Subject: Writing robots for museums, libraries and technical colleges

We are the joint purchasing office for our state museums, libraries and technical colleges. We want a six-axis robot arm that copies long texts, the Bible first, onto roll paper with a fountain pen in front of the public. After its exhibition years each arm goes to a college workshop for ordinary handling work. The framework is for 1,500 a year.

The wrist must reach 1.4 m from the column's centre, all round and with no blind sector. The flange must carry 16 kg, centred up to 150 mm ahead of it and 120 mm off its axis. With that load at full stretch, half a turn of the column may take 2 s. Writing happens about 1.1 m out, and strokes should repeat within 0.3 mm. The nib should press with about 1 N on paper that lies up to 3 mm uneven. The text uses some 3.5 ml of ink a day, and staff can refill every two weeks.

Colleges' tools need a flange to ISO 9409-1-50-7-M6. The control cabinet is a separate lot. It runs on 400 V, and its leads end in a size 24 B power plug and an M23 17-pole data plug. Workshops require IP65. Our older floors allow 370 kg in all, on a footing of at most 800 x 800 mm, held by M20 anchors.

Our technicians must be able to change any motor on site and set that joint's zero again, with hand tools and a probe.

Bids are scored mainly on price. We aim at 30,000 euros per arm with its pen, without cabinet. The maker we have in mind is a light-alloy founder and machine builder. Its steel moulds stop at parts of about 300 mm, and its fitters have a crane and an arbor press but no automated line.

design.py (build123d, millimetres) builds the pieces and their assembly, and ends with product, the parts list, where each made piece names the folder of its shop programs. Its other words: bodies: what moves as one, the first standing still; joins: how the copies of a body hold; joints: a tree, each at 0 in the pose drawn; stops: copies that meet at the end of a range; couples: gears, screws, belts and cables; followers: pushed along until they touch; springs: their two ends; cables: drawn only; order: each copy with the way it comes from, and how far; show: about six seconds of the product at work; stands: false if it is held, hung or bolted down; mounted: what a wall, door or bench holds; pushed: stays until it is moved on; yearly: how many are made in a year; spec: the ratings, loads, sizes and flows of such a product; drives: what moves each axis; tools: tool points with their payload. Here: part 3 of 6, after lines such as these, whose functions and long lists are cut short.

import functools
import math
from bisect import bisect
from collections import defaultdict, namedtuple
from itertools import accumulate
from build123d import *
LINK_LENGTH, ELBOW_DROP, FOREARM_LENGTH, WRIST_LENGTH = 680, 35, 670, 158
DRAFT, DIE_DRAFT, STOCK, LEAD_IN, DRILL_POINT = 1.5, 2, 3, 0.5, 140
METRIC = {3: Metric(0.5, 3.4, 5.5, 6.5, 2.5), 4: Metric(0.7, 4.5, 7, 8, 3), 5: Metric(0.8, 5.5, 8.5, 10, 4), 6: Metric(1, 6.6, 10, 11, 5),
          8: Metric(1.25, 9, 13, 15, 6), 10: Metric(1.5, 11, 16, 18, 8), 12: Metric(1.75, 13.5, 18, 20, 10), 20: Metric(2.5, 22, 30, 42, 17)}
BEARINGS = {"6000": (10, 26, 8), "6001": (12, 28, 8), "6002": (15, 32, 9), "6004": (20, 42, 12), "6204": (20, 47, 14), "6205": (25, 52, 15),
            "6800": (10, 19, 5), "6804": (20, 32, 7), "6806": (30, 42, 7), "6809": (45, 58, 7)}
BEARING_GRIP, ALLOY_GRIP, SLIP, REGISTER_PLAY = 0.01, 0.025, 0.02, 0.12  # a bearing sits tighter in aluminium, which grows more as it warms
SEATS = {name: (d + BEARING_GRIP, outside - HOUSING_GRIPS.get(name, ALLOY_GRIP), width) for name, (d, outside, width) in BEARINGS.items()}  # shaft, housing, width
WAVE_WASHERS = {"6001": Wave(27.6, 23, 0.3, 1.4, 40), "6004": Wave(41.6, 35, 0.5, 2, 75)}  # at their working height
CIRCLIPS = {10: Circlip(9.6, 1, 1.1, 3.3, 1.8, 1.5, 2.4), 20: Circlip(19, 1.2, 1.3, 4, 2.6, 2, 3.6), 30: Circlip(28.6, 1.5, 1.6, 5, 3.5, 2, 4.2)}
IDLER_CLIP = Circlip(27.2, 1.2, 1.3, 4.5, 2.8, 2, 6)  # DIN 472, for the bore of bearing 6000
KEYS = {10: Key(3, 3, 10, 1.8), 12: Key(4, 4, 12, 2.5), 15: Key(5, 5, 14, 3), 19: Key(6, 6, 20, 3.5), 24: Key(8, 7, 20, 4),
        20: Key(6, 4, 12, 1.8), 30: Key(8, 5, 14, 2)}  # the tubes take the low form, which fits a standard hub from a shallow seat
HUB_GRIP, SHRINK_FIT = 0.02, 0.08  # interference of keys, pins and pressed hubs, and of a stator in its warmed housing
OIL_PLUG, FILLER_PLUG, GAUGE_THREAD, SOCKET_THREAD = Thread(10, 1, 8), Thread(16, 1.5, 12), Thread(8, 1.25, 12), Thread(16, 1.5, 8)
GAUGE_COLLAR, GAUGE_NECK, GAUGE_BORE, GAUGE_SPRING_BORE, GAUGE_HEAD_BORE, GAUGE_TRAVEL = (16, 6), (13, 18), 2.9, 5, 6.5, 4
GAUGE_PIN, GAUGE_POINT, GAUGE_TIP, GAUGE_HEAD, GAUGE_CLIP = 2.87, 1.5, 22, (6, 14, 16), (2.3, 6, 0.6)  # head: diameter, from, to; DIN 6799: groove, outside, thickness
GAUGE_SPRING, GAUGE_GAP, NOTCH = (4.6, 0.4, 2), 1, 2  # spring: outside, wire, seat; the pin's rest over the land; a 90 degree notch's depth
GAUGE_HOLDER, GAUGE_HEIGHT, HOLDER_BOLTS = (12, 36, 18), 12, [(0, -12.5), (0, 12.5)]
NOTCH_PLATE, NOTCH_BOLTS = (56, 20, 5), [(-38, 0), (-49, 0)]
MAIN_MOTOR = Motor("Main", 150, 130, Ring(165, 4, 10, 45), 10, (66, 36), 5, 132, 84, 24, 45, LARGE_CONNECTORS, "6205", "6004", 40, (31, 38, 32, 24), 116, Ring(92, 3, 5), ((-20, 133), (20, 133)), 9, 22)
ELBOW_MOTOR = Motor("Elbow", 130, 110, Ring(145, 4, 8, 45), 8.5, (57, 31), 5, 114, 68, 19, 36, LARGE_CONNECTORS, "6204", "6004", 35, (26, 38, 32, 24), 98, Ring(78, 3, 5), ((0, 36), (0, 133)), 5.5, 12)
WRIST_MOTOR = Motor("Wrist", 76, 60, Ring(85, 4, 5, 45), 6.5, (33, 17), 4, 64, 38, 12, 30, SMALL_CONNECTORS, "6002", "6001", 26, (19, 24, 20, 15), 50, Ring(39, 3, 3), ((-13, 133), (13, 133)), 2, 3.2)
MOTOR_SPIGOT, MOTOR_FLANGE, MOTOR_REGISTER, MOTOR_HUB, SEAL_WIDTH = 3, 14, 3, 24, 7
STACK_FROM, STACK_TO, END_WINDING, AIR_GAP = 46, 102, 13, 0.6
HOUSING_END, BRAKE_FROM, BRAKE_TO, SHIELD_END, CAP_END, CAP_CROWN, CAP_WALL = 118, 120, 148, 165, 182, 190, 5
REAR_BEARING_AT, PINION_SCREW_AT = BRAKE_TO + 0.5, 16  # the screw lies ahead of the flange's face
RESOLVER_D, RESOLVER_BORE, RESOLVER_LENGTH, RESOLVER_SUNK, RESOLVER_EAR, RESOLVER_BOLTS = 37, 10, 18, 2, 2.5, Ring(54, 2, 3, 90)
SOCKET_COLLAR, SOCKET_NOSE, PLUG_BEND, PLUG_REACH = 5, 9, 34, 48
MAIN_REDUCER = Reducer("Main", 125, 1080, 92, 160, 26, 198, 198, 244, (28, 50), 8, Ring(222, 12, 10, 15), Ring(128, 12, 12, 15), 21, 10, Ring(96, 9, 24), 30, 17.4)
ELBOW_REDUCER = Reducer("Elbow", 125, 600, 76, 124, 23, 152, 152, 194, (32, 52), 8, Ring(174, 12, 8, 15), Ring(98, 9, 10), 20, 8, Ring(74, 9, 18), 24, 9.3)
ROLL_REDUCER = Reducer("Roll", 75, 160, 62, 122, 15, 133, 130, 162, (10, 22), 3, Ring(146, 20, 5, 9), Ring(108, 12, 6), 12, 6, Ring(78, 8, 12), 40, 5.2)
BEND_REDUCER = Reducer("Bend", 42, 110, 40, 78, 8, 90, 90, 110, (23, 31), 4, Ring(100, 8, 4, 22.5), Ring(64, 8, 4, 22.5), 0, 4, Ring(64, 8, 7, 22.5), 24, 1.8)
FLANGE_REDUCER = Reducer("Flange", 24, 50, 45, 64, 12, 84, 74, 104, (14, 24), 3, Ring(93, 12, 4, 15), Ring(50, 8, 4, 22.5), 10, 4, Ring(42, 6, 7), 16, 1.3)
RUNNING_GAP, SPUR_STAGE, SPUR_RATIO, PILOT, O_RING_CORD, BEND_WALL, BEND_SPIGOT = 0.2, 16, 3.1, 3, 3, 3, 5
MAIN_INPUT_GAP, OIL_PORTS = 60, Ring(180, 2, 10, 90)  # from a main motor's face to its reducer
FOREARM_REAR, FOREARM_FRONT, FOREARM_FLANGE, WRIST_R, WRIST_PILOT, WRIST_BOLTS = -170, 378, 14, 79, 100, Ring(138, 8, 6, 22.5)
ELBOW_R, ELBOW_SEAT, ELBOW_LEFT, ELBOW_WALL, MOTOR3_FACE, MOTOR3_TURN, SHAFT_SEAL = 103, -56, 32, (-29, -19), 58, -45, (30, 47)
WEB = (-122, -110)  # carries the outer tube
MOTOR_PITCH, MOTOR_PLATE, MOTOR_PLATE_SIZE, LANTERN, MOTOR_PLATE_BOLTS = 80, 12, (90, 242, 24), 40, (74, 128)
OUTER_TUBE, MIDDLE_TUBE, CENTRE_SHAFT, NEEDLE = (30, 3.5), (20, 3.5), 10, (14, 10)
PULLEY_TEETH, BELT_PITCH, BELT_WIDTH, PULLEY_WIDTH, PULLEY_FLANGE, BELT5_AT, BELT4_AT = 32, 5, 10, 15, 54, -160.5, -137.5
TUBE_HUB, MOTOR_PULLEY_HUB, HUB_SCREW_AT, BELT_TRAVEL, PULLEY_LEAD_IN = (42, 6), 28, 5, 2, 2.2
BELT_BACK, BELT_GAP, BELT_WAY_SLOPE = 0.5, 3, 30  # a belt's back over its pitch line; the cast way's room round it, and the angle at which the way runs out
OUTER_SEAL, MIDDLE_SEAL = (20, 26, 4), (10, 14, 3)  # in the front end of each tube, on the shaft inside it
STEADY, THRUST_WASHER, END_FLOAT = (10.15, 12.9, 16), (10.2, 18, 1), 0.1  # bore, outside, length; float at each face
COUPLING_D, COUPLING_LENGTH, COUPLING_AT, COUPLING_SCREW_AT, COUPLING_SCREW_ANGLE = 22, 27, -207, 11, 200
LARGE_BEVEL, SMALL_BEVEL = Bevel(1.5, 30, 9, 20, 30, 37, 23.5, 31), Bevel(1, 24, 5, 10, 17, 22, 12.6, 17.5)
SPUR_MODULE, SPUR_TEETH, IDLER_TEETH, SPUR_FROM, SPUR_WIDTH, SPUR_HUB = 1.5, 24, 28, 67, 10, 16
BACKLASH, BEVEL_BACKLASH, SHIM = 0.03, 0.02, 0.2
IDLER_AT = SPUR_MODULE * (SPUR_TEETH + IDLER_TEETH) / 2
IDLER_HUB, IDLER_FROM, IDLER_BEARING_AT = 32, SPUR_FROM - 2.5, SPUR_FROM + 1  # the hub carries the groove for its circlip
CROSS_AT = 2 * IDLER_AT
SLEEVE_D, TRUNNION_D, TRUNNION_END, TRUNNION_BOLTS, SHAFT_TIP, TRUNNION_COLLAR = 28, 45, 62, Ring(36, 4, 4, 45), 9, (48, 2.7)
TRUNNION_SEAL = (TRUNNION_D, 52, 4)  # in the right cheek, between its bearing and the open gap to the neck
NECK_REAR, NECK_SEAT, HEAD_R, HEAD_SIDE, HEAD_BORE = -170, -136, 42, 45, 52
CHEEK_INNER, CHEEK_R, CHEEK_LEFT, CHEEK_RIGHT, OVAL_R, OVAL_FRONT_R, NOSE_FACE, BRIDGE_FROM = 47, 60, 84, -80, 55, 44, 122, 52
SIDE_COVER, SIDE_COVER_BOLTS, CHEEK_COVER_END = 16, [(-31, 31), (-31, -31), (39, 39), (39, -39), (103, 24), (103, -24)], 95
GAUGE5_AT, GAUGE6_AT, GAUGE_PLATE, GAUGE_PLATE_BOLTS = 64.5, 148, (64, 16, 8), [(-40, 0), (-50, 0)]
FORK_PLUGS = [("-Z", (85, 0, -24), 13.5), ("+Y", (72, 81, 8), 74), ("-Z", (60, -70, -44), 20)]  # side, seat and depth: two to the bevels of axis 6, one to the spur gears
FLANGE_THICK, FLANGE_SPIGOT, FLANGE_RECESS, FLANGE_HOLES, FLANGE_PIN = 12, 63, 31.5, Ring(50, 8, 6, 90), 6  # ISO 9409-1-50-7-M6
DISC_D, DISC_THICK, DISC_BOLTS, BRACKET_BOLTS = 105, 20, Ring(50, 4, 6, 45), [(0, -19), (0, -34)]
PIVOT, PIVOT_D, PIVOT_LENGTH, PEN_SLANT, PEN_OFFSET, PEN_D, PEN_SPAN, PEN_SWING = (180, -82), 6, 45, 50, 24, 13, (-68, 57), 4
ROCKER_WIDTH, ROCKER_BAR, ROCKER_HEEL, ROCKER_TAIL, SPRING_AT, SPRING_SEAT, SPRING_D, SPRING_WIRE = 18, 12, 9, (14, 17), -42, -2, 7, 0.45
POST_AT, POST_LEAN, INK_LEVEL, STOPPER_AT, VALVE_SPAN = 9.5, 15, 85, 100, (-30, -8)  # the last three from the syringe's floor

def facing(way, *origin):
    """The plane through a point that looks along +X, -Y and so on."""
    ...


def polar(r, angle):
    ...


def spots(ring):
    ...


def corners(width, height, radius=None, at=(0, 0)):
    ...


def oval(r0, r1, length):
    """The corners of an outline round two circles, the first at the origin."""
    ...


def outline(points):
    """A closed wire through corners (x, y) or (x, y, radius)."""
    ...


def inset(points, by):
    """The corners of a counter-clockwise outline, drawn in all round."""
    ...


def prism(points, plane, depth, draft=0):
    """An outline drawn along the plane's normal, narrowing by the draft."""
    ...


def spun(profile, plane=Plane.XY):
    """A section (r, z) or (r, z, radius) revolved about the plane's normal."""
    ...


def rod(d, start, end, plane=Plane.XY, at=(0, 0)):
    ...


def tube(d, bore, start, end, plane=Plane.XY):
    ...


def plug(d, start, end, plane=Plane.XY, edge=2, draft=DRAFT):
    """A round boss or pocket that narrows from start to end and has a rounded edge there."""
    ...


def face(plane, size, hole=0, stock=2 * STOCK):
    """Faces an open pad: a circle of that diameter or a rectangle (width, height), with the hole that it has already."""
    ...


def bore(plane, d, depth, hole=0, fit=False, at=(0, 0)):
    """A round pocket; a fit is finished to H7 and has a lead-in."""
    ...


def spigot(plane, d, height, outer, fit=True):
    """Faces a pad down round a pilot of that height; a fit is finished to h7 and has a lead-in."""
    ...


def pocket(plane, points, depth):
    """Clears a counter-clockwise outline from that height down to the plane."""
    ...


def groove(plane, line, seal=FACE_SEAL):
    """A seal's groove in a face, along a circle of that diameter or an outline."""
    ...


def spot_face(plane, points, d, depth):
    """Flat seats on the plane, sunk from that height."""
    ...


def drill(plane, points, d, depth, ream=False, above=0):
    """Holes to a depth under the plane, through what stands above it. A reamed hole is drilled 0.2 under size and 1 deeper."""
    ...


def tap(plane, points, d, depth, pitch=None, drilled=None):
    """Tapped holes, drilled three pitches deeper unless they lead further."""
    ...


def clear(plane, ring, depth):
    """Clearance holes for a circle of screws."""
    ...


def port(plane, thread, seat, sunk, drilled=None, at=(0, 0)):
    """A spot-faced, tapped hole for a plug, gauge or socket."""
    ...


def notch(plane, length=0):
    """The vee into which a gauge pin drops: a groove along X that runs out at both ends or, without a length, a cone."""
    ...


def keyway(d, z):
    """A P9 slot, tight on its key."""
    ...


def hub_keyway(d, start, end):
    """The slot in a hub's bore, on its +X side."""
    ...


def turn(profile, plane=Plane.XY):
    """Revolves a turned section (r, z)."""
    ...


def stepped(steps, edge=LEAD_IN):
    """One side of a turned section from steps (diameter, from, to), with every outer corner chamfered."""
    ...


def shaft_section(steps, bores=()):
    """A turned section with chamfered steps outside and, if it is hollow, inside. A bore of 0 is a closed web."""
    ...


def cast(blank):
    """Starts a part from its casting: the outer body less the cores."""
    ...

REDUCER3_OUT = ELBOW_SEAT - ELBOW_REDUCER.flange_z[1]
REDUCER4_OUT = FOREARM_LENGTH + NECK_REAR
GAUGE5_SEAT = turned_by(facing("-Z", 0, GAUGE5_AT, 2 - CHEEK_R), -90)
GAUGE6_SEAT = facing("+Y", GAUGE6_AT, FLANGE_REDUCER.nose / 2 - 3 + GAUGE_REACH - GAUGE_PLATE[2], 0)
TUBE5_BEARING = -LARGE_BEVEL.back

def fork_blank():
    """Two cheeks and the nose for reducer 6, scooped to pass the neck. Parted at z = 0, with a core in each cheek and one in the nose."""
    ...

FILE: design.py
def make_wrist_fork():
    left, right, nose = facing("+Y", 0, CHEEK_LEFT, 0), facing("-Y", 0, CHEEK_RIGHT, 0), facing("+X", NOSE_FACE, 0, 0)
    case, floor = facing("+Y", 0, HEAD_SIDE + BEND_REDUCER.flange_z[0], 0), facing("-Y", 0, -TRUNNION_END, 0)
    cross, (_, seat, width) = facing("-Y", CROSS_AT, -HEAD_SIDE, 0), SEATS["6809"]
    chamber = FLANGE_REDUCER.length - FLANGE_REDUCER.flange_z[1] + 1
    with BuildPart() as fork:
        cast(fork_blank())
        face(left.shift_origin((15, CHEEK_LEFT, 0)), (160, 126))
        bore(left, BEND_REDUCER.flange + 1, CHEEK_LEFT - case.origin.Y, hole=BEND_REDUCER.body - 8)
        bore(case, BEND_REDUCER.body, case.origin.Y - CHEEK_INNER + 1, fit=True)
        tap(case, spots(BEND_REDUCER.bolts), BEND_REDUCER.bolts.size, 12)
        pocket(GAUGE6_SEAT, corners(GAUGE_PLATE[0] - 12, GAUGE_PLATE[1] + 2, 6.5, (-34, 0)), 26)
        tap(GAUGE6_SEAT, GAUGE_PLATE_BOLTS, 4, 9.5)
        flat = GAUGE5_AT - GAUGE_HOLDER[0] / 2 - 1
        pocket(facing("+Y", 0, flat, GAUGE5_SEAT.origin.Z - 13), corners(64, 26, 10.5), CHEEK_LEFT - flat)
        tap(GAUGE5_SEAT, HOLDER_BOLTS, 4, 8.5)
        for side, at, depth in FORK_PLUGS:
            port(facing(side, *at), OIL_PLUG, 16, 14, drilled=depth)
        face(right.shift_origin((34, CHEEK_RIGHT, 0)), (184, 116))
        pocket(floor, oval(seat / 2 + 2, 26, CROSS_AT), -CHEEK_RIGHT - TRUNNION_END)
        tap(right, SIDE_COVER_BOLTS, 4, 11)
        bore(floor, seat, width + 3, hole=44, fit=True)
        bore(floor.offset(-width - 3), TRUNNION_SEAL[1], 7, hole=44, fit=True)
        drill(floor, [(IDLER_AT, 0)], BEARINGS["6000"][0], 10.5, ream=True)
        bore(floor, TRUNNION_COLLAR[0] + 1, TRUNNION_END - HEAD_SIDE, at=(CROSS_AT, 0))
        bore(cross, SLEEVE_D, HEAD_SIDE - 6, fit=True)
        tap(cross, spots(TRUNNION_BOLTS), TRUNNION_BOLTS.size, 10)
        face(nose, 112, hole=FLANGE_REDUCER.body - 8)
        bore(nose, FLANGE_REDUCER.body, chamber, fit=True)
        bore(nose.offset(-chamber), 30, NOSE_FACE - chamber - CROSS_AT + 8)
        tap(nose, spots(FLANGE_REDUCER.bolts), FLANGE_REDUCER.bolts.size, 8)
    return fork.part


SIDE_SEAL = oval(OVAL_R - 16, OVAL_FRONT_R - 14, CROSS_AT)


@functools.cache
def side_cover_blank():
    """Z is 0 on the joint face."""
    def rim(z, by):
        return Plane.XY.offset(z) * outline(oval(OVAL_R - by, OVAL_FRONT_R - by, CROSS_AT))

    with BuildPart() as blank:
        add(Solid.make_loft([rim(-2, 0), rim(SIDE_COVER, 0.8)], ruled=True))
        fillet(blank.edges().group_by(Axis.Z)[-1], 6)
        add(prism(oval(OVAL_R - 19, OVAL_FRONT_R - 17, CROSS_AT), Plane.XY.offset(-3), SIDE_COVER - 2, 5), mode=Mode.SUBTRACT)
    return blank.part, []


def make_side_cover():
    with BuildPart() as cover:
        cast(side_cover_blank())
        face(facing("-Z", 34, 0, 0), (184, 116))
        groove(facing("-Z"), SIDE_SEAL)
        seat = facing("+Z", 0, 0, SIDE_COVER - 5)
        spot_face(seat, SIDE_COVER_BOLTS, METRIC[4].counterbore, 5)
        drill(seat, SIDE_COVER_BOLTS, METRIC[4].clearance, SIDE_COVER - 4)
    return cover.part


CHEEK_COVER = CHEEK_COVER_END - HEAD_SIDE - BEND_REDUCER.flange_z[1]


@functools.cache
def cheek_cover_blank():
    r, inner = BEND_REDUCER.flange / 2, BEND_REDUCER.body / 2
    with BuildPart() as blank:
        add(spun([(inner - 1.5, -2), (r, -2), (r - 0.7, CHEEK_COVER, 3), (0, CHEEK_COVER), (0, CHEEK_COVER - 5), (inner - 2.5, CHEEK_COVER - 5, 1)]))
    return blank.part, []


def make_cheek_cover():
    bolts = BEND_REDUCER.bolts
    with BuildPart() as cover:
        cast(cheek_cover_blank())
        face(facing("-Z"), BEND_REDUCER.flange + 4, hole=BEND_REDUCER.body - 6)
        bore(facing("-Z"), BEND_REDUCER.body + 0.1, CHEEK_COVER - 6, hole=BEND_REDUCER.body - 6, fit=True)
        seat = facing("+Z", 0, 0, CHEEK_COVER - 7)
        spot_face(seat, spots(bolts._replace(pcd=bolts.pcd + 2.5)), 10, 7)  # the screws' pockets are open to the rim
        clear(seat, bolts, CHEEK_COVER - 7)
    return cover.part


# ================================================================ servo motors
def ties(motor):
    return corners(2 * motor.tie[0], 2 * motor.tie[1])


def motor_notch(motor):
    return polar(motor.bolts.pcd / 2, 45)[0] - motor.notch


def motor_outline(motor, panel=0):
    """A square with a notch at each corner for the mounting screws, and a sunk panel on each side."""
    half, notch = motor.square / 2, motor_notch(motor)
    edge = min(notch - 8, motor.tie[1] - 2)
    side = [(half, -edge - panel), (half - panel, -edge), (half - panel, edge), (half, edge + panel)] if panel else []
    quarter = [*side, (half, notch, 2), (notch, notch, motor.notch), (notch, half, 2)]
    return [(x * c - y * s, x * s + y * c, *r) for c, s in ((1, 0), (0, 1), (-1, 0), (0, -1)) for x, y, *r in quarter]


def socket_seats(motor):
    return [(z, facing("+Y", x, motor.square / 2 - (1 if z < HOUSING_END else 1.5), z)) for x, z in motor.sockets]


def lead_hole(motor):
    return polar(motor.brake / 2 + 1.5, 60)


def motor_wall(motor):
    return (motor.square - motor.stator) / 2


@functools.cache
def motor_flange_blank(motor):
    front, hub = -MOTOR_SPIGOT - 1, BEARINGS[motor.front][1] + 14
    side = motor.square - 0.2
    with BuildPart() as blank:
        add(prism(corners(side, side, motor.square / 9), Plane.XY.offset(-1), MOTOR_FLANGE + 2, DIE_DRAFT))
        add(plug(motor.spigot + 3, -1, front, edge=0.5, draft=5))
        add(spun([(0, MOTOR_FLANGE), (motor.stator / 2 - 1, MOTOR_FLANGE), (motor.stator / 2 - 1.2, MOTOR_FLANGE + MOTOR_REGISTER), (hub / 2 + 1, MOTOR_FLANGE + MOTOR_REGISTER, 2), (hub / 2, MOTOR_HUB + 1), (0, MOTOR_HUB + 1)]))
        add(spun([(0, front - 1), (motor.seal / 2 - 4, front - 1), (motor.seal / 2 - 3, -1), (motor.seal / 2 - 1.5, MOTOR_HUB + 2), (0, MOTOR_HUB + 2)]), mode=Mode.SUBTRACT)
    return blank.part, []


def make_motor_flange(motor):
    pilot, rear, hub = facing("-Z", 0, 0, -MOTOR_SPIGOT), facing("+Z", 0, 0, MOTOR_FLANGE), facing("+Z", 0, 0, MOTOR_HUB)
    _, seat, width = SEATS[motor.front]
    with BuildPart() as flange:
        cast(motor_flange_blank(motor))
        face(pilot, motor.spigot + 6, stock=3)
        spigot(facing("-Z"), motor.spigot - 0.03, MOTOR_SPIGOT, motor.square * 1.4)
        bore(pilot, motor.seal, SEAL_WIDTH, hole=motor.seal - 9, fit=True)
        face(hub, seat + 18, stock=3)
        spigot(rear, motor.stator - 4 - REGISTER_PLAY, MOTOR_REGISTER, motor.square * 1.4)
        bore(hub, seat, width, hole=motor.seal - 7, fit=True)
        bore(hub.offset(-width), min(motor.seal, seat) - 2, MOTOR_HUB - width - SEAL_WIDTH + MOTOR_SPIGOT + 1, hole=motor.seal - 7)
        if motor is WRIST_MOTOR:  # slots, for tightening a belt
            width = METRIC[motor.bolts.size].clearance
            for p in spots(motor.bolts):
                pocket(rear.offset(-MOTOR_FLANGE - 0.5), corners(width + 2 * BELT_TRAVEL, width, width / 2, p), MOTOR_FLANGE + 0.5)
        else:
            clear(rear, motor.bolts, MOTOR_FLANGE)
        tap(rear, ties(motor), motor.tie_size, MOTOR_FLANGE + 2)
    return flange.part


def make_motor_housing(motor):
    """A length of extrusion with ports for the tie screws, bored for the stator."""
    step = motor.stator / 2 - 2
    with BuildPart() as housing:
        add(prism(motor_outline(motor, 1), Plane.XY.offset(MOTOR_FLANGE), HOUSING_END - MOTOR_FLANGE))
        add([rod(METRIC[motor.tie_size].clearance, 0, HOUSING_END, at=p) for p in ties(motor)], mode=Mode.SUBTRACT)
        add(spun([(0, MOTOR_FLANGE), (step + LEAD_IN, MOTOR_FLANGE), (step, MOTOR_FLANGE + LEAD_IN), (step, STACK_FROM), (motor.stator / 2, STACK_FROM), (motor.stator / 2, HOUSING_END - LEAD_IN), (motor.stator / 2 + LEAD_IN, HOUSING_END), (0, HOUSING_END)]), mode=Mode.SUBTRACT)
        for z, seat in socket_seats(motor):
            if z < HOUSING_END:
                tap(seat, [(0, 0)], SOCKET_THREAD.d, motor_wall(motor) + 5, SOCKET_THREAD.pitch)
    return housing.part


@functools.cache
def motor_shield_blank(motor):
    lip = HOUSING_END - MOTOR_REGISTER
    with BuildPart() as blank:
        add(prism(inset(motor_outline(motor), 0.1), Plane.XY.offset(HOUSING_END - 1), SHIELD_END - HOUSING_END + 2, 1))
        add(plug(motor.stator + 3, HOUSING_END - 1, lip - 1, edge=0.5, draft=5))
        add(plug(motor.stator - 6, lip - 2, BRAKE_TO - 1, edge=1.5, draft=DIE_DRAFT), mode=Mode.SUBTRACT)
        add(plug(BEARINGS[motor.rear][1] - 8, BRAKE_TO - 2, SHIELD_END + 3, edge=0.5, draft=3), mode=Mode.SUBTRACT)
    return blank.part, []

def make_motor_shield(motor):
    """Holds the brake inside and the resolver behind. The rear bearing slides in it, against a wave washer."""
    lip, inside, rear = facing("-Z", 0, 0, HOUSING_END - MOTOR_REGISTER), facing("-Z", 0, 0, BRAKE_TO), facing("+Z", 0, 0, SHIELD_END)
    (_, seat, width), bolts = BEARINGS[motor.rear], motor.brake_bolts
    with BuildPart() as shield:
        cast(motor_shield_blank(motor))
        face(lip, motor.stator + 6, hole=motor.stator - 10, stock=3)
        spigot(lip.offset(-MOTOR_REGISTER), motor.stator - REGISTER_PLAY, MOTOR_REGISTER, motor.square * 1.3)
        bore(inside.offset(1.5), motor.brake + 2, 1.5, hole=seat - 12)
        bore(inside, seat + SLIP, REAR_BEARING_AT - BRAKE_TO + width + WAVE_WASHERS[motor.rear].height, hole=seat - 12, fit=True)
        face(rear, (motor.square + 2, motor.square + 2), stock=3)
        bore(rear, RESOLVER_D, RESOLVER_SUNK - 1, hole=seat - 12)
        drill(rear, ties(motor), METRIC[motor.tie_size].clearance, SHIELD_END - HOUSING_END + 1)
        spot_face(rear.offset(-bolts.size - 2), spots(bolts), METRIC[bolts.size].counterbore, bolts.size + 2)
        clear(rear.offset(-bolts.size - 2), bolts, SHIELD_END - BRAKE_TO - bolts.size - 2)
        tap(rear, spots(RESOLVER_BOLTS), RESOLVER_BOLTS.size, 7)
        drill(rear, [lead_hole(motor)], 4, SHIELD_END - BRAKE_TO + 2)  # for the resolver's leads
        for (z, socket), connector in zip(socket_seats(motor), motor.connectors):
            if z > HOUSING_END:
                spot_face(socket, [(0, 0)], connector.seat, 3)
                tap(socket, [(0, 0)], SOCKET_THREAD.d, motor_wall(motor) + 11, SOCKET_THREAD.pitch, motor_wall(motor) + 14)
    return shield.part


@functools.cache
def motor_cap_blank(motor):
    crown = RESOLVER_BOLTS.pcd + 12
    with BuildPart() as blank:
        add(prism(inset(motor_outline(motor), 0.2), Plane.XY.offset(SHIELD_END - 1), CAP_END - SHIELD_END + 2, DIE_DRAFT))
        add(plug(crown, CAP_END, CAP_CROWN + 1, edge=3, draft=8))
        add(plug(max(motor.brake + 4, crown - 4), SHIELD_END - 2, CAP_END - CAP_WALL, draft=3), mode=Mode.SUBTRACT)
        add(prism(corners(2 * (motor_notch(motor) - CAP_WALL), motor.square - 2 * CAP_WALL, 5), Plane.XY.offset(SHIELD_END - 2), CAP_END - CAP_WALL - SHIELD_END + 2, 3), mode=Mode.SUBTRACT)
        add(plug(crown - 12, CAP_END - CAP_WALL - 1, CAP_CROWN - CAP_WALL, draft=8), mode=Mode.SUBTRACT)
    return blank.part, []


def make_motor_cap(motor):
    top = facing("+Z", 0, 0, CAP_END)
    with BuildPart() as cap:
        cast(motor_cap_blank(motor))
        face(facing("-Z", 0, 0, SHIELD_END), (motor.square + 2, motor.square + 2), stock=3)
        face(facing("+Z", 0, 0, CAP_CROWN), RESOLVER_BOLTS.pcd + 14, stock=3)
        spot_face(top, ties(motor), 2 * motor.tie_size + 1, 2)
        drill(top, ties(motor), METRIC[motor.tie_size].clearance, CAP_END - SHIELD_END + 1)
    return cap.part


BRAKE_KEY_AT = (BRAKE_FROM + BRAKE_TO) / 2 - 1


def drive_key_at(motor):
    return -motor.reach + KEYS[motor.shaft].length / 2 + 2


def make_motor_shaft(motor):
    shoulder, collar, rotor, brake = motor.steps
    (front, _, _), (rear, _, width) = SEATS[motor.front], SEATS[motor.rear]
    with BuildPart() as shaft:
        turn(shaft_section([(motor.shaft, -motor.reach, -MOTOR_SPIGOT - 1), (front, -MOTOR_SPIGOT - 1, MOTOR_HUB), (shoulder, MOTOR_HUB, STACK_FROM - 6), (collar, STACK_FROM - 6, STACK_FROM),
                            (rotor, STACK_FROM, STACK_TO + 2), (brake, STACK_TO + 2, REAR_BEARING_AT), (rear, REAR_BEARING_AT, REAR_BEARING_AT + width + 1), (RESOLVER_BORE, REAR_BEARING_AT + width + 1, SHIELD_END + RESOLVER_LENGTH - 2)]))
        keyway(motor.shaft, drive_key_at(motor))
        keyway(brake, BRAKE_KEY_AT)
    return shaft.part


def make_stator(motor):
    inner, slots = motor.rotor / 2 + AIR_GAP, 12
    depth = (motor.stator / 2 - inner) * 0.6
    with BuildPart() as stack:
        with BuildSketch(Plane.XY.offset(STACK_FROM)):
            Circle((motor.stator + SHRINK_FIT) / 2)
            Circle(inner, mode=Mode.SUBTRACT)
            with PolarLocations(inner + 1.5 + depth / 2, slots):
                Rectangle(depth, inner / 4, mode=Mode.SUBTRACT)
        extrude(amount=STACK_TO - STACK_FROM)
    return stack.part


def make_windings(motor):
    inner, outer, slots = motor.rotor / 2 + AIR_GAP, motor.stator / 2 - 4.5, 12
    depth = (motor.stator / 2 - inner) * 0.6
    with BuildPart() as coils:
        for end, way in ((STACK_FROM, -1), (STACK_TO, 1)):
            add(spun([(inner + 1, end), (outer, end), (outer, end + way * (END_WINDING - 1), 3), (inner + 1, end + way * (END_WINDING - 1), 3)]))
        with BuildSketch(Plane.XY.offset(STACK_FROM)):
            with PolarLocations(inner + 1.5 + depth / 2, slots):
                Rectangle(depth - 0.4, inner / 4 - 0.4)
        extrude(amount=STACK_TO - STACK_FROM)
    return coils.part


def make_rotor(motor):
    with BuildPart() as rotor:
        add(tube(motor.rotor, motor.steps[2] - HUB_GRIP, STACK_FROM, STACK_TO))
        with Locations((0, 0, (STACK_FROM + STACK_TO) / 2)):
            with PolarLocations(motor.rotor / 2, 8):  # gaps between the magnets
                Box(5, 1.5, STACK_TO - STACK_FROM, mode=Mode.SUBTRACT)
    return rotor.part


def make_brake_body(motor):
    """Coil, armature and counter plate, with the disc's room between the last two."""
    hub, disc = motor.steps[3] / 2 + 6.5, motor.brake_bolts.pcd / 2 + 1
    with BuildPart() as body:
        add(spun([(hub, BRAKE_FROM), (motor.brake / 2, BRAKE_FROM), (motor.brake / 2, BRAKE_TO), (hub, BRAKE_TO), (hub, BRAKE_FROM + 9), (disc, BRAKE_FROM + 9), (disc, BRAKE_FROM + 3), (hub, BRAKE_FROM + 3)]))
        add(tube(motor.brake, motor.steps[3] + 4, BRAKE_TO - 2, BRAKE_TO))
        add([rod(motor.brake_bolts.size, BRAKE_TO - 13, BRAKE_TO, at=p) for p in spots(motor.brake_bolts)], mode=Mode.SUBTRACT)
    return body.part


def make_brake_disc(motor):
    seat = motor.steps[3]
    with BuildPart() as disc:
        add(tube(seat + 12, seat + SLIP, BRAKE_FROM + 1, BRAKE_TO - 3))
        add(tube(motor.brake_bolts.pcd, seat + 10, BRAKE_FROM + 3.2, BRAKE_FROM + 8.8))
        add(hub_keyway(seat, BRAKE_FROM, BRAKE_TO), mode=Mode.SUBTRACT)
    return disc.part


def make_resolver_stator():
    with BuildPart() as stator:
        with BuildSketch():
            SlotOverall(RESOLVER_BOLTS.pcd + 7, 9, rotation=RESOLVER_BOLTS.start)
            with Locations(spots(RESOLVER_BOLTS)):
                Circle(METRIC[RESOLVER_BOLTS.size].clearance / 2, mode=Mode.SUBTRACT)
        extrude(amount=RESOLVER_EAR)
        add(rod(RESOLVER_D - 0.05, 1 - RESOLVER_SUNK, RESOLVER_LENGTH - RESOLVER_SUNK))
        Hole(21 / 2)
    return stator.part


def make_resolver_rotor():
    with BuildPart() as rotor:
        add(tube(20.4, RESOLVER_BORE - HUB_GRIP, 0, RESOLVER_LENGTH - RESOLVER_SUNK))
    return rotor.part


def make_motor_socket(connector):
    """Screwed into the motor's wall."""
    with BuildPart() as socket:
        add(rod(SOCKET_THREAD.d, -SOCKET_THREAD.length, 0))
        with BuildSketch():
            RegularPolygon(connector.seat / 2 - 0.3, 6)
        extrude(amount=SOCKET_COLLAR)
        add(rod(connector.size, SOCKET_COLLAR, SOCKET_COLLAR + SOCKET_NOSE))
        add(rod(connector.size - 4, SOCKET_COLLAR, SOCKET_COLLAR + SOCKET_NOSE), mode=Mode.SUBTRACT)
    return socket.part


def make_motor_plug(connector):
    """An angled, keyed plug; the lead leaves along +X."""
    nut, barrel = connector.nut / 2, facing("+X", 0, 0, PLUG_BEND)
    with BuildPart() as plug_:
        add(spun([(0, SOCKET_COLLAR), (nut, SOCKET_COLLAR), (nut, 20, 1), (nut - 2, 20), (nut - 2, PLUG_BEND + nut, 4), (0, PLUG_BEND + nut)]))
        add(spun([(0, 0), (nut - 2.5, 0), (nut - 2.5, 20), (nut - 1, 20), (nut - 1, 36), (nut - 2.5, 36), (nut - 2.5, 38), (nut - 1.5, 38), (nut - 1.5, PLUG_REACH, 2), (0, PLUG_REACH)], barrel))
        add(rod(connector.size, SOCKET_COLLAR, SOCKET_COLLAR + SOCKET_NOSE + 1), mode=Mode.SUBTRACT)
    return plug_.part


# ================================================================ cycloidal reducers
def spur_stage(reducer):
    return SPUR_STAGE if reducer in (MAIN_REDUCER, ELBOW_REDUCER) else 0


def reducer_stack(reducer):
    """The case's bore, and where the discs start and end."""
    return reducer.body - 2 * reducer.race, reducer.disc + reducer.race + 1, reducer.length - spur_stage(reducer) - reducer.race - 3


def o_ring_at(reducer):
    return reducer.flange_z[0] - 6 if reducer is BEND_REDUCER else reducer.flange_z[1] + 6


def make_reducer_case(reducer):
    (low, high), (inner, _, _), mouth = reducer.flange_z, reducer_stack(reducer), reducer.carrier / 2 + RUNNING_GAP
    body = reducer.body / 2 - 0.015
    end = reducer.length - (4 if spur_stage(reducer) else 0)
    with BuildPart() as case:
        add(spun([(mouth, reducer.case_from), (reducer.nose / 2 - 1, reducer.case_from), (reducer.nose / 2 - 0.015, reducer.case_from + 1), (reducer.nose / 2 - 0.015, low), (reducer.flange / 2, low, 1), (reducer.flange / 2, high, 1),
                  (body, high), (body, end - 1), (body - 1, end), (inner / 2, end), (inner / 2, reducer.disc + 0.5), (mouth, reducer.disc + 0.5)]))
        if reducer is BEND_REDUCER:  # an end wall steadies its input; the carrier's screws pass through it
            add(spun([(inner / 2, end - 2), (body - 1, end - 2), (body - 1, end + BEND_WALL), (reducer.bore / 2, end + BEND_WALL), (reducer.bore / 2, end + 0.5), (inner / 2, end + 0.5)]))
            add([rod(8, end, end + BEND_WALL, at=p) for p in spots(reducer.output)], mode=Mode.SUBTRACT)
        add(tube(reducer.body + 2, reducer.body - 1.6 * O_RING_CORD, o_ring_at(reducer) - 2, o_ring_at(reducer) + 2), mode=Mode.SUBTRACT)
        add([rod(METRIC[reducer.bolts.size].clearance, low, high, at=p) for p in spots(reducer.bolts)], mode=Mode.SUBTRACT)
    return case.part


def make_reducer_race(reducer):
    """One of the two angular-contact bearings that carry the joint."""
    inner = reducer_stack(reducer)[0]
    with BuildPart() as race:
        add(spun(corners(reducer.race - 1, reducer.race, 1, (inner / 2 - (reducer.race - 1) / 2, reducer.race / 2))))
    return race.part


def make_reducer_carrier(reducer):
    """The output: two discs joined by pillars. Every third place of a two-stage unit is a crankshaft's."""
    inner, start, end = reducer_stack(reducer)
    seat, back = inner - 2 * (reducer.race - 1) - RUNNING_GAP, reducer.length - spur_stage(reducer)
    with BuildPart() as carrier:
        add(spun([(reducer.bore / 2, 0), (reducer.carrier / 2 - 0.5, 0), (reducer.carrier / 2 - 0.015, 0.5), (reducer.carrier / 2 - 0.015, reducer.disc), (seat / 2, reducer.disc), (seat / 2, start), (reducer.bore / 2, start)]))
        add(tube(seat, reducer.bore, end, back))
        if reducer is BEND_REDUCER:  # its spigot centres it on the neck
            add(spun(shaft_section([(HEAD_BORE - 0.03, -BEND_SPIGOT, 1)], [(reducer.bore, -BEND_SPIGOT, 1)])))
        for k, p in enumerate(spots(reducer.pillars)):
            crank = spur_stage(reducer) and k % 3 == 0
            add(rod(reducer.pillars.size * (0.7 if crank else 1), reducer.disc, back, at=p), mode=Mode.SUBTRACT if crank else Mode.ADD)
        if reducer.thread:
            add([rod(reducer.output.size, 0, reducer.thread, at=p) for p in spots(reducer.output)], mode=Mode.SUBTRACT)
        else:
            add([rod(METRIC[reducer.output.size].clearance, 0, back, at=p) for p in spots(reducer.output)], mode=Mode.SUBTRACT)
            add([rod(7.5, back - reducer.output.size, back, at=p) for p in spots(reducer.output)], mode=Mode.SUBTRACT)
    return carrier.part


def make_cycloid_disc(reducer):
    """Its lobes and the pins that they roll on are left out."""
    inner, start, end = reducer_stack(reducer)
    with BuildPart() as disc:
        with BuildSketch():
            Circle(inner / 2 - 2 * RUNNING_GAP)
            Circle(reducer.bore / 2, mode=Mode.SUBTRACT)
            with Locations(spots(reducer.pillars)):
                Circle(reducer.pillars.size / 2 + 0.03, mode=Mode.SUBTRACT)
        extrude(amount=(end - start) / 2 - 2 * RUNNING_GAP)
    return disc.part


def pinion_r(reducer):
    return reducer.pillars.pcd / 2 / (1 + SPUR_RATIO)


def make_crankshaft(reducer):
    """With its spur gear, drawn at the pitch circle."""
    _, start, end = reducer_stack(reducer)
    with BuildPart() as crank:
        add(rod(reducer.pillars.size * 0.7, reducer.disc, reducer.length - 2))
        add(rod(reducer.pillars.size, start, end))
        add(rod(2 * pinion_r(reducer) * SPUR_RATIO - 2 * RUNNING_GAP, reducer.length - SPUR_STAGE + 2, reducer.length - 3))
    return crank.part


PINIONS = {"Main": (MAIN_REDUCER, MAIN_MOTOR, MAIN_INPUT_GAP, 36), "Elbow": (ELBOW_REDUCER, ELBOW_MOTOR, MOTOR3_FACE - REDUCER3_OUT - ELBOW_REDUCER.length, SHAFT_SEAL[0])}


def make_input_pinion(reducer, motor, gap, sleeve):
    """Comes loose with its reducer, and goes into the spur stage on the motor's shaft, where a key and a set screw hold it. Its teeth go in first, led by a chamfer."""
    flange = reducer.length + gap
    with BuildPart() as pinion:
        turned = stepped([(2 * pinion_r(reducer), reducer.length - SPUR_STAGE + 0.5, reducer.length + 1), (sleeve, reducer.length + 1, flange - 6)], 1)
        add(spun([*turned, (0, turned[-1][1]), (0, turned[0][1])]))
        add(rod(motor.shaft + SLIP, flange - motor.reach - 2, flange), mode=Mode.SUBTRACT)
        add([hub_keyway(motor.shaft, flange - motor.reach, flange), rod(4, 0, sleeve, facing("+Y", 0, 0, flange - PINION_SCREW_AT))], mode=Mode.SUBTRACT)
    return pinion.part


ROLL_SOCKET = 22


def make_roll_input():
    """Hollow for the two inner shafts, with a keyed socket for the outer tube."""
    end = ROLL_REDUCER.length
    with BuildPart() as shaft:
        add(tube(ROLL_REDUCER.bore - RUNNING_GAP, MIDDLE_TUBE[0] + 3, 1, end + ROLL_SOCKET))
        add(tube(ROLL_REDUCER.bore + 4, OUTER_TUBE[0], end + RUNNING_GAP, end + ROLL_SOCKET))
        add(rod(OUTER_TUBE[0] + SLIP, end, end + ROLL_SOCKET), mode=Mode.SUBTRACT)
        add(hub_keyway(OUTER_TUBE[0], end, end + ROLL_SOCKET), mode=Mode.SUBTRACT)
    return shaft.part


LARGE_KEY_AT, SMALL_KEY_AT = LARGE_BEVEL.back - 7, SMALL_BEVEL.back - 6.5


def make_bend_input():
    with BuildPart() as shaft:
        add(spun(shaft_section([(LARGE_BEVEL.bore, 22 - HEAD_SIDE, LARGE_BEVEL.back - HEAD_SIDE), (BEND_REDUCER.bore - RUNNING_GAP, LARGE_BEVEL.back - HEAD_SIDE, BEND_REDUCER.length + BEND_WALL)])))
        keyway(LARGE_BEVEL.bore, LARGE_KEY_AT - HEAD_SIDE)
    return shaft.part


REDUCER6_OUT = WRIST_LENGTH - FLANGE_THICK
APEX6 = REDUCER6_OUT - CROSS_AT


def make_flange_input():
    with BuildPart() as shaft:
        add(spun(shaft_section([(FLANGE_REDUCER.bore - RUNNING_GAP, 1, APEX6 - SMALL_BEVEL.back), (SMALL_BEVEL.bore, APEX6 - SMALL_BEVEL.back, APEX6 - SHAFT_TIP)])))
        keyway(SMALL_BEVEL.bore, APEX6 - SMALL_KEY_AT)
    return shaft.part


# ================================================================ wrist drive; long shafts have Z along the forearm's X
OUTER_SPAN = (BELT4_AT - PULLEY_WIDTH / 2 - 4.5, REDUCER4_OUT - ROLL_REDUCER.length - 0.5)
MIDDLE_SPAN = (FOREARM_REAR - BEARINGS["6804"][2], FOREARM_LENGTH - SMALL_BEVEL.back - THRUST_WASHER[2] - END_FLOAT)
CENTRE_SPAN = (FOREARM_REAR - MOTOR_PLATE - LANTERN + WRIST_MOTOR.reach + 1, FOREARM_LENGTH - SHAFT_TIP)
OUTER_KEYS = (BELT4_AT + TUBE_HUB[1] / 2, OUTER_SPAN[1] - ROLL_SOCKET / 2 - 2)
MIDDLE_KEYS = (BELT5_AT, FOREARM_LENGTH - LARGE_KEY_AT)
CENTRE_KEYS = (CENTRE_SPAN[0] + 6, FOREARM_LENGTH - SMALL_KEY_AT)
# A circlip lies from z rearward (-1) or forward (1): one on each side of a pulley, and one at the bearing that locates its shaft.
OUTER_CLIPS = [(BELT4_AT - PULLEY_WIDTH / 2, -1), (BELT4_AT + PULLEY_WIDTH / 2 + TUBE_HUB[1], 1), (WEB[0] + BEARINGS["6806"][2] + END_FLOAT, 1)]
MIDDLE_CLIPS = [(BELT5_AT - PULLEY_WIDTH / 2, -1), (BELT5_AT + PULLEY_WIDTH / 2, 1), (FOREARM_LENGTH + TUBE5_BEARING - BEARINGS["6804"][2] - END_FLOAT, -1)]
CENTRE_CLIPS = [(MIDDLE_SPAN[0] - END_FLOAT - THRUST_WASHER[2], -1)]
STEADY_AT = round(sum(MIDDLE_SPAN) / 2)


def long_shaft(d, wall, span, keys, clips):
    inside, clip = d / 2 - wall if wall else 0, CIRCLIPS[d]
    with BuildPart() as shaft:
        add(spun([*stepped([(d, *span)]), (inside, span[1]), (inside, span[0])]))
        add([tube(d + 1, clip.groove, z, z + side * clip.slot) for z, side in clips], mode=Mode.SUBTRACT)
        for z in keys:
            keyway(d, z)
    return shaft.part


def make_outer_tube():
    (_, seat, width), end = OUTER_SEAL, OUTER_SPAN[1]
    with BuildPart() as shaft:
        add(long_shaft(*OUTER_TUBE, OUTER_SPAN, OUTER_KEYS, OUTER_CLIPS))
        add(spun([(0, end - width - LEAD_IN), (seat / 2, end - width - LEAD_IN), (seat / 2, end - LEAD_IN), (seat / 2 + LEAD_IN, end), (0, end)]), mode=Mode.SUBTRACT)
    return shaft.part


def make_middle_tube():
    d, wall = MIDDLE_TUBE
    with BuildPart() as shaft:
        add(long_shaft(d, wall, MIDDLE_SPAN, MIDDLE_KEYS, MIDDLE_CLIPS))
        drill(facing("+Z", 0, 0, MIDDLE_SPAN[1]), [(0, 0)], NEEDLE[0] - HUB_GRIP, NEEDLE[1] + MIDDLE_SEAL[2], ream=True)
        tap(facing("+Y", 0, d / 2, STEADY_AT), [(0, 0)], 3, wall + 1.5)
    return shaft.part


def make_centre_shaft():
    return long_shaft(CENTRE_SHAFT, 0, CENTRE_SPAN, CENTRE_KEYS, CENTRE_CLIPS)


def make_steady_bush():
    """Halves the centre shaft's span, which lifts its whirling speed from 2,700 to 7,000 rpm; it runs at 2,600 at most."""
    inside, outside, length = STEADY
    with BuildPart() as bush:
        turn(shaft_section([(outside, -length / 2, length / 2)], [(inside, -length / 2, length / 2)]))
    return bush.part


PULLEY_R = PULLEY_TEETH * BELT_PITCH / (2 * math.pi)
PULLEY_STOP = FOREARM_REAR - MOTOR_PLATE + MOTOR_SPIGOT + 1  # the shoulder of a motor's shaft


def pulley_blank(seat, hub_d, hub):
    """T5, with its teeth about z = 0 and its hub, if any, below."""
    tip, half = PULLEY_R - 0.55, PULLEY_WIDTH / 2
    with BuildPart() as pulley:
        with BuildSketch():
            Circle(tip)
            with PolarLocations(tip, PULLEY_TEETH):
                Polygon((0.3, 1.7), (-1.95, 0.9), (-1.95, -0.9), (0.3, -1.7), align=None, mode=Mode.SUBTRACT)
        extrude(amount=half, both=True)
        add(rod(hub_d, -half - hub, 0))
        Hole((seat + SLIP) / 2)
        add(hub_keyway(seat, -half - hub, half), mode=Mode.SUBTRACT)
    return pulley.part


def make_tube_pulley(seat, hub=0):
    with BuildPart() as pulley:
        add(pulley_blank(seat, TUBE_HUB[0], hub))
        add([tube(PULLEY_FLANGE, TUBE_HUB[0], side * PULLEY_WIDTH / 2, side * (PULLEY_WIDTH / 2 - 1.5)) for side in (1, -1)])
    return pulley.part


def pulley_screw(belt_at, r):
    return facing("+Y", 0, r, PULLEY_STOP + HUB_SCREW_AT - belt_at)


def make_motor_pulley(belt_at):
    """Has a lead-in and no flanges, so that it slides into the slack belt with its motor."""
    half = PULLEY_WIDTH / 2
    with BuildPart() as pulley:
        add(pulley_blank(WRIST_MOTOR.shaft, MOTOR_PULLEY_HUB, belt_at - PULLEY_WIDTH / 2 - PULLEY_STOP))
        add(spun([(PULLEY_R, half - PULLEY_LEAD_IN), (PULLEY_R, half), (PULLEY_R - PULLEY_LEAD_IN, half)]), mode=Mode.SUBTRACT)
        add(rod(4, 0, MOTOR_PULLEY_HUB, pulley_screw(belt_at, 0)), mode=Mode.SUBTRACT)
    return pulley.part


def make_belt():
    """T5, round two like pulleys at the origin and MOTOR_PITCH along X."""
    half_turn = math.pi * PULLEY_R

    def on_belt(s, out):
        lap, s = divmod(s, MOTOR_PITCH + half_turn)
        x, y = polar(PULLEY_R + out, 90 - 180 * max(s - MOTOR_PITCH, 0) / half_turn)
        x += min(s, MOTOR_PITCH)
        return (MOTOR_PITCH - x, -y) if lap else (x, y)

    teeth = PULLEY_TEETH + 2 * MOTOR_PITCH // BELT_PITCH
    inside = [on_belt(k * BELT_PITCH + u, out) for k in range(teeth) for u, out in ((-1.32, -0.5), (-0.88, -1.7), (0.88, -1.7), (1.32, -0.5))]
    with BuildPart() as belt:
        with BuildSketch():
            with Locations((MOTOR_PITCH / 2, 0)):
                SlotCenterToCenter(MOTOR_PITCH, 2 * (PULLEY_R + BELT_BACK))
            Polygon(*inside[::-1], align=None, mode=Mode.SUBTRACT)
        extrude(amount=BELT_WIDTH / 2, both=True)
    return belt.part


def coupling_screw(r):
    x, y = polar(1, COUPLING_SCREW_ANGLE)
    return Plane((r * x, r * y, COUPLING_SCREW_AT), x_dir=(0, 0, 1), z_dir=(x, y, 0))


def make_coupling():
    """Is locked to the motor's shaft by a set screw. The centre shaft, which the wrist locates, slides on its key as the forearm warms."""
    joint = CENTRE_SPAN[0] - COUPLING_AT - 0.5
    with BuildPart() as sleeve:
        add(spun(shaft_section([(COUPLING_D, 0, COUPLING_LENGTH)], [(WRIST_MOTOR.shaft + SLIP, 0, joint), (CENTRE_SHAFT + SLIP, joint, COUPLING_LENGTH)])))
        add([hub_keyway(WRIST_MOTOR.shaft, 0, joint), hub_keyway(CENTRE_SHAFT, joint, COUPLING_LENGTH)], mode=Mode.SUBTRACT)
        add(rod(4, 0, COUPLING_D, coupling_screw(0)), mode=Mode.SUBTRACT)
    return sleeve.part


def tooth_gap(module, teeth, backlash, count):
    """One flank of a gap, from the root outward, as (radius, angle from the gap's middle); 20 degree involute."""
    pitch, pressure = module * teeth / 2, math.radians(20)
    base, root, tip = pitch * math.cos(pressure), pitch - 1.25 * module, pitch + module

    def angle(r):
        at = math.acos(min(base / r, 1))
        return (math.pi * module / 2 + backlash) / (2 * pitch) + math.tan(at) - at - math.tan(pressure) + pressure

    start = max(base, root + 0.01)
    return [(root, angle(start)), *((r, angle(r)) for k in range(count) for r in [start + (tip + 0.3 - start) * k / (count - 1)])]


def make_bevel_gear(gear):
    """A mitre gear with its apex at the origin and a gap on +X. A shim behind it sets the backlash."""
    back, cone = gear.back - SHIM, gear.module * gear.teeth / 2 * math.sqrt(2)
    toe = 1 - gear.face / cone

    def on_cone(out, scale=1):  # out: from the pitch cone, on the back cone
        return (cone + out) * scale / math.sqrt(2), (cone - out) * scale / math.sqrt(2)

    rim, heel = on_cone(-3 * gear.module), on_cone(-2 * gear.module, toe)
    flank = [(r * math.cos(a) - cone, r * math.sin(a)) for r, a in tooth_gap(gear.module, gear.teeth * math.sqrt(2), BEVEL_BACKLASH, 4)]
    flank = [flank[0], *flank[2:]]
    gap = [(out, -side) for out, side in flank] + flank[::-1]
    cutter = Solid.make_loft([Wire.make_polygon([(on_cone(out, scale)[0], side * scale, on_cone(out, scale)[1]) for out, side in gap]) for scale in (toe - 0.08, 1.08)], ruled=True)
    with BuildPart() as wheel:
        add(spun([((gear.bore + SLIP) / 2, heel[1]), heel, on_cone(gear.module, toe), on_cone(gear.module), rim, (gear.hub / 2, rim[1]), (gear.hub / 2, gear.back - 1),
                  (gear.nose / 2, gear.back - 1), (gear.nose / 2, back), ((gear.bore + SLIP) / 2, back)]))
        add([cutter.rotate(Axis.Z, 360 * k / gear.teeth) for k in range(gear.teeth)], mode=Mode.SUBTRACT)
        add([hub_keyway(gear.bore, 0, gear.back), rod(3, 0, gear.hub / 2, facing("+Y", 0, 0, gear.screw_at))], mode=Mode.SUBTRACT)
    return wheel.part


def cut_teeth(teeth):
    """Hobs a blank that stands from SPUR_FROM; a tooth lies on +X."""
    flank = tooth_gap(SPUR_MODULE, teeth, BACKLASH, 6)
    sides = [[Vector(r * math.cos(a), way * r * math.sin(a)) for r, a in flank] for way in (-1, 1)]
    edges = [Edge.make_line(sides[0][0], sides[1][0]), Edge.make_line(sides[0][-1], sides[1][-1])]
    for side in sides:
        edges += [Edge.make_line(side[0], side[1]), Edge.make_spline(side[1:])]
    gap = Solid.extrude(Pos(0, 0, SPUR_FROM - 1) * Face(Wire.combine(edges)[0]), (0, 0, SPUR_WIDTH + 2))
    add([gap.rotate(Axis.Z, 360 * (k + 0.5) / teeth) for k in range(teeth)], mode=Mode.SUBTRACT)


SPUR_SEAT, SPUR_CLIP = SEATS["6800"][0] + 0.01, (SPUR_FROM + SPUR_WIDTH, 1)


def make_spur_gear():
    """Slides on its key until its hub meets the bearing's inner ring; a circlip keeps it there."""
    end = SPUR_FROM + SPUR_WIDTH
    with BuildPart() as gear:
        turn(shaft_section([(SMALL_BEVEL.nose, TRUNNION_END, TRUNNION_END + 1), (SPUR_HUB, TRUNNION_END + 1, SPUR_FROM), (SPUR_MODULE * (SPUR_TEETH + 2), SPUR_FROM, end)], [(SPUR_SEAT, TRUNNION_END, end)]))
        add(hub_keyway(SMALL_BEVEL.bore, TRUNNION_END, end), mode=Mode.SUBTRACT)
        cut_teeth(SPUR_TEETH)
    return gear.part


def make_idler_gear():
    """Its bearing lies between a lip and a circlip, so that it can't walk out of mesh either way."""
    _, seat, width = SEATS["6000"]
    lip, end = IDLER_BEARING_AT + width, SPUR_FROM + SPUR_WIDTH
    with BuildPart() as gear:
        turn(shaft_section([(IDLER_HUB, IDLER_FROM, SPUR_FROM), (SPUR_MODULE * (IDLER_TEETH + 2), SPUR_FROM, end)], [(seat, IDLER_FROM, lip), (seat - 4, lip, end)]))
        add(rod(IDLER_CLIP.groove, IDLER_BEARING_AT - IDLER_CLIP.slot, IDLER_BEARING_AT), mode=Mode.SUBTRACT)
        cut_teeth(IDLER_TEETH)
    return gear.part


def make_idler_pin():
    d, _, width = SEATS["6000"]
    with BuildPart() as pin:
        turn(shaft_section([(d + HUB_GRIP, TRUNNION_END - 10, TRUNNION_END), (14, TRUNNION_END, IDLER_BEARING_AT), (d, IDLER_BEARING_AT, IDLER_BEARING_AT + width)]))
    return pin.part


SPUR_KEY_AT = SPUR_FROM + SPUR_WIDTH / 2 - 1.5


def make_cross_shaft():
    """Z is measured from the wrist's middle plane, as on its gears and sleeve."""
    (d, _, width), clip = SEATS["6800"], CIRCLIPS[SMALL_BEVEL.bore]
    with BuildPart() as shaft:
        turn(shaft_section([(d, SHAFT_TIP, SMALL_BEVEL.back + width), (d + 2.5, SMALL_BEVEL.back + width, TRUNNION_END - width), (d, TRUNNION_END - width, SPUR_CLIP[0] + 3)]))
        add(tube(d + 1, clip.groove, SPUR_CLIP[0], SPUR_CLIP[0] + clip.slot), mode=Mode.SUBTRACT)
        keyway(SMALL_BEVEL.bore, SMALL_KEY_AT)
        keyway(SMALL_BEVEL.bore, SPUR_KEY_AT)
    return shaft.part


def make_bearing_sleeve():
    """Carries a cross shaft; the one on axis 5 is also the right cheek's trunnion, and its collar keeps that cheek's bearing in."""
    (_, seat, width), start, collar = SEATS["6800"], SMALL_BEVEL.back, TRUNNION_END - TRUNNION_COLLAR[1]
    with BuildPart() as sleeve:
        turn(shaft_section([(SLEEVE_D - 0.03, start, HEAD_SIDE), (TRUNNION_D + BEARING_GRIP, HEAD_SIDE, collar), (TRUNNION_COLLAR[0], collar, TRUNNION_END)],
                           [(seat, start, start + width), (seat - 2.5, start + width, TRUNNION_END - width), (seat, TRUNNION_END - width, TRUNNION_END)]))
        clear(facing("+Z", 0, 0, TRUNNION_END), TRUNNION_BOLTS, TRUNNION_END - HEAD_SIDE)
    return sleeve.part


def make_tool_flange():
    """ISO 9409-1-50-7-M6. Z is 0 on the tool's face and runs into the wrist. Its web closes the reducer's bore, and keeps the grease in."""
    front, bolts = facing("-Z"), FLANGE_REDUCER.output
    with BuildPart() as flange:
        turn(shaft_section([(FLANGE_SPIGOT - 0.03, 0, 6), (FLANGE_REDUCER.nose - 6, 6, FLANGE_THICK + 2)],
                           [(FLANGE_RECESS, 0, 6), (0, 6, FLANGE_THICK), (FLANGE_REDUCER.carrier, FLANGE_THICK, FLANGE_THICK + 2)]))
        drill(front, spots(FLANGE_HOLES)[:1], FLANGE_PIN, 7, ream=True)
        tap(front, spots(FLANGE_HOLES)[1:], FLANGE_HOLES.size, FLANGE_THICK + 2)
        spot_face(front.offset(-5), spots(bolts), METRIC[bolts.size].counterbore, 5)
        clear(front.offset(-5), bolts, FLANGE_THICK - 5)
        notch(Plane((FLANGE_REDUCER.nose / 2 - 3, 0, WRIST_LENGTH - GAUGE6_AT), x_dir=(0, 0, 1), z_dir=(1, 0, 0)), 12)
    return flange.part

# ================================================================ gauges
def make_gauge_cartridge():
    """Guides the gauge pin. The probe is set on its neck and presses the pin down; the axis has its zero where the pin sinks deepest."""
    (d, pitch, length), seat = GAUGE_THREAD, GAUGE_SPRING[2]
    shoulder = GAUGE_HEAD[1] - GAUGE_TRAVEL
    with BuildPart() as gauge:
        turn(shaft_section([(d, -length, -2 * pitch), (d - 2, -2 * pitch, 0), (GAUGE_COLLAR[0], 0, GAUGE_COLLAR[1]), (GAUGE_NECK[0], GAUGE_COLLAR[1], GAUGE_NECK[1])]))
        spot_face(facing("+Z", 0, 0, shoulder), [(0, 0)], GAUGE_HEAD_BORE, GAUGE_NECK[1] - shoulder)
        spot_face(facing("+Z", 0, 0, seat), [(0, 0)], GAUGE_SPRING_BORE, GAUGE_NECK[1] - seat)
        drill(facing("+Z", 0, 0, seat), [(0, 0)], GAUGE_BORE, seat + length + 0.5, ream=True)
    return gauge.part


GAUGE_GROOVE = (-GAUGE_THREAD.length - GAUGE_CLIP[2] - 0.05, -GAUGE_THREAD.length)
GAUGE_SPRING_LENGTH = GAUGE_HEAD[1] - GAUGE_SPRING[2]
GAUGE_SHANK = [(0, -GAUGE_TIP), (GAUGE_POINT / 2, -GAUGE_TIP), (GAUGE_PIN / 2, (GAUGE_PIN - GAUGE_POINT) / 2 - GAUGE_TIP)]
GAUGE_PROFILE = [*GAUGE_SHANK, (GAUGE_PIN / 2, GAUGE_HEAD[1]), (GAUGE_HEAD[0] / 2, GAUGE_HEAD[1]), (GAUGE_HEAD[0] / 2, GAUGE_HEAD[2]), (0, GAUGE_HEAD[2])]


def make_gauge_pin():
    """Its spring lifts it clear of the other link, as far as the clip under the cartridge lets it."""
    with BuildPart() as pin:
        add(spun(GAUGE_PROFILE))
        add(tube(GAUGE_PIN + 1, GAUGE_CLIP[0], *GAUGE_GROOVE), mode=Mode.SUBTRACT)
    return pin.part


def make_gauge_spring():
    outside, wire, _ = GAUGE_SPRING
    with BuildPart() as spring:
        add(tube(outside, outside - 2 * wire, 0, GAUGE_SPRING_LENGTH))
    return spring.part


HOLDER_FACE = facing("+X", GAUGE_HOLDER[0] / 2, 0, GAUGE_HEIGHT)


def make_gauge_holder():
    """Holds a cartridge parallel to its axis, at the joint's rim."""
    length, width, height = GAUGE_HOLDER
    with BuildPart() as holder:
        with BuildSketch():
            Rectangle(length, width)
        extrude(amount=height)
        drill(facing("+Z", 0, 0, height), HOLDER_BOLTS, METRIC[4].clearance, height + 1)
        tap(HOLDER_FACE, [(0, 0)], GAUGE_THREAD.d, length + 3)
    return holder.part


NOTCH_OUTLINE = [(0, NOTCH_PLATE[1] / 2, 2), (-NOTCH_PLATE[0], NOTCH_PLATE[1] / 2, 4), (-NOTCH_PLATE[0], -NOTCH_PLATE[1] / 2, 4), (0, -NOTCH_PLATE[1] / 2, 2), (0, -NOTCH), (-NOTCH, 0, 0.4), (0, NOTCH)]


def make_notch_plate():
    """Reaches across the reducer to the gauge of axis 2 or 4."""
    thick = NOTCH_PLATE[2]
    with BuildPart() as plate:
        add(prism(NOTCH_OUTLINE, Plane.XY, thick))
        drill(facing("+Z", 0, 0, thick), NOTCH_BOLTS, METRIC[4].clearance, thick + 1)
    return plate.part


GAUGE_PLATE_OUTLINE = corners(*GAUGE_PLATE[:2], 6, ((GAUGE_PLATE[1] - GAUGE_PLATE[0]) / 2, 0))


def make_gauge_plate():
    """Holds the cartridge of axis 6 over the rim of the tool flange."""
    thick = GAUGE_PLATE[2]
    top = facing("+Z", 0, 0, thick)
    with BuildPart() as plate:
        add(prism(GAUGE_PLATE_OUTLINE, Plane.XY, thick))
        drill(top, GAUGE_PLATE_BOLTS, METRIC[4].clearance, thick + 1)
        tap(top, [(0, 0)], GAUGE_THREAD.d, thick + 3)
    return plate.part


# ================================================================ pen tool
# The rocker's frame has its origin on the pivot, X along the pen toward the nib and Z across it.
ROCKER = Pos(PIVOT[0], 0, PIVOT[1]) * Rot(0, PEN_SLANT, 0)
SPRING_POCKET = Plane(ROCKER * Pos(SPRING_AT, 0, SPRING_SEAT))
STOP_LOCK_DEPTH = 7
STOP_LOCK = Plane(ROCKER * Pos(SPRING_AT - STOP_LOCK_DEPTH - 1, 0, SPRING_SEAT - 3) * Rot(0, -90, 0))  # the screw that locks the stop pin
DISC_SEAT = 8
# The reservoir's frame leans back about the point where its post leaves the disc.
RESERVOIR = Pos(POST_AT, 0, DISC_D / 2) * Rot(0, -POST_LEAN, 0) * Pos(-DISC_THICK / 2, 0, -DISC_D / 2)
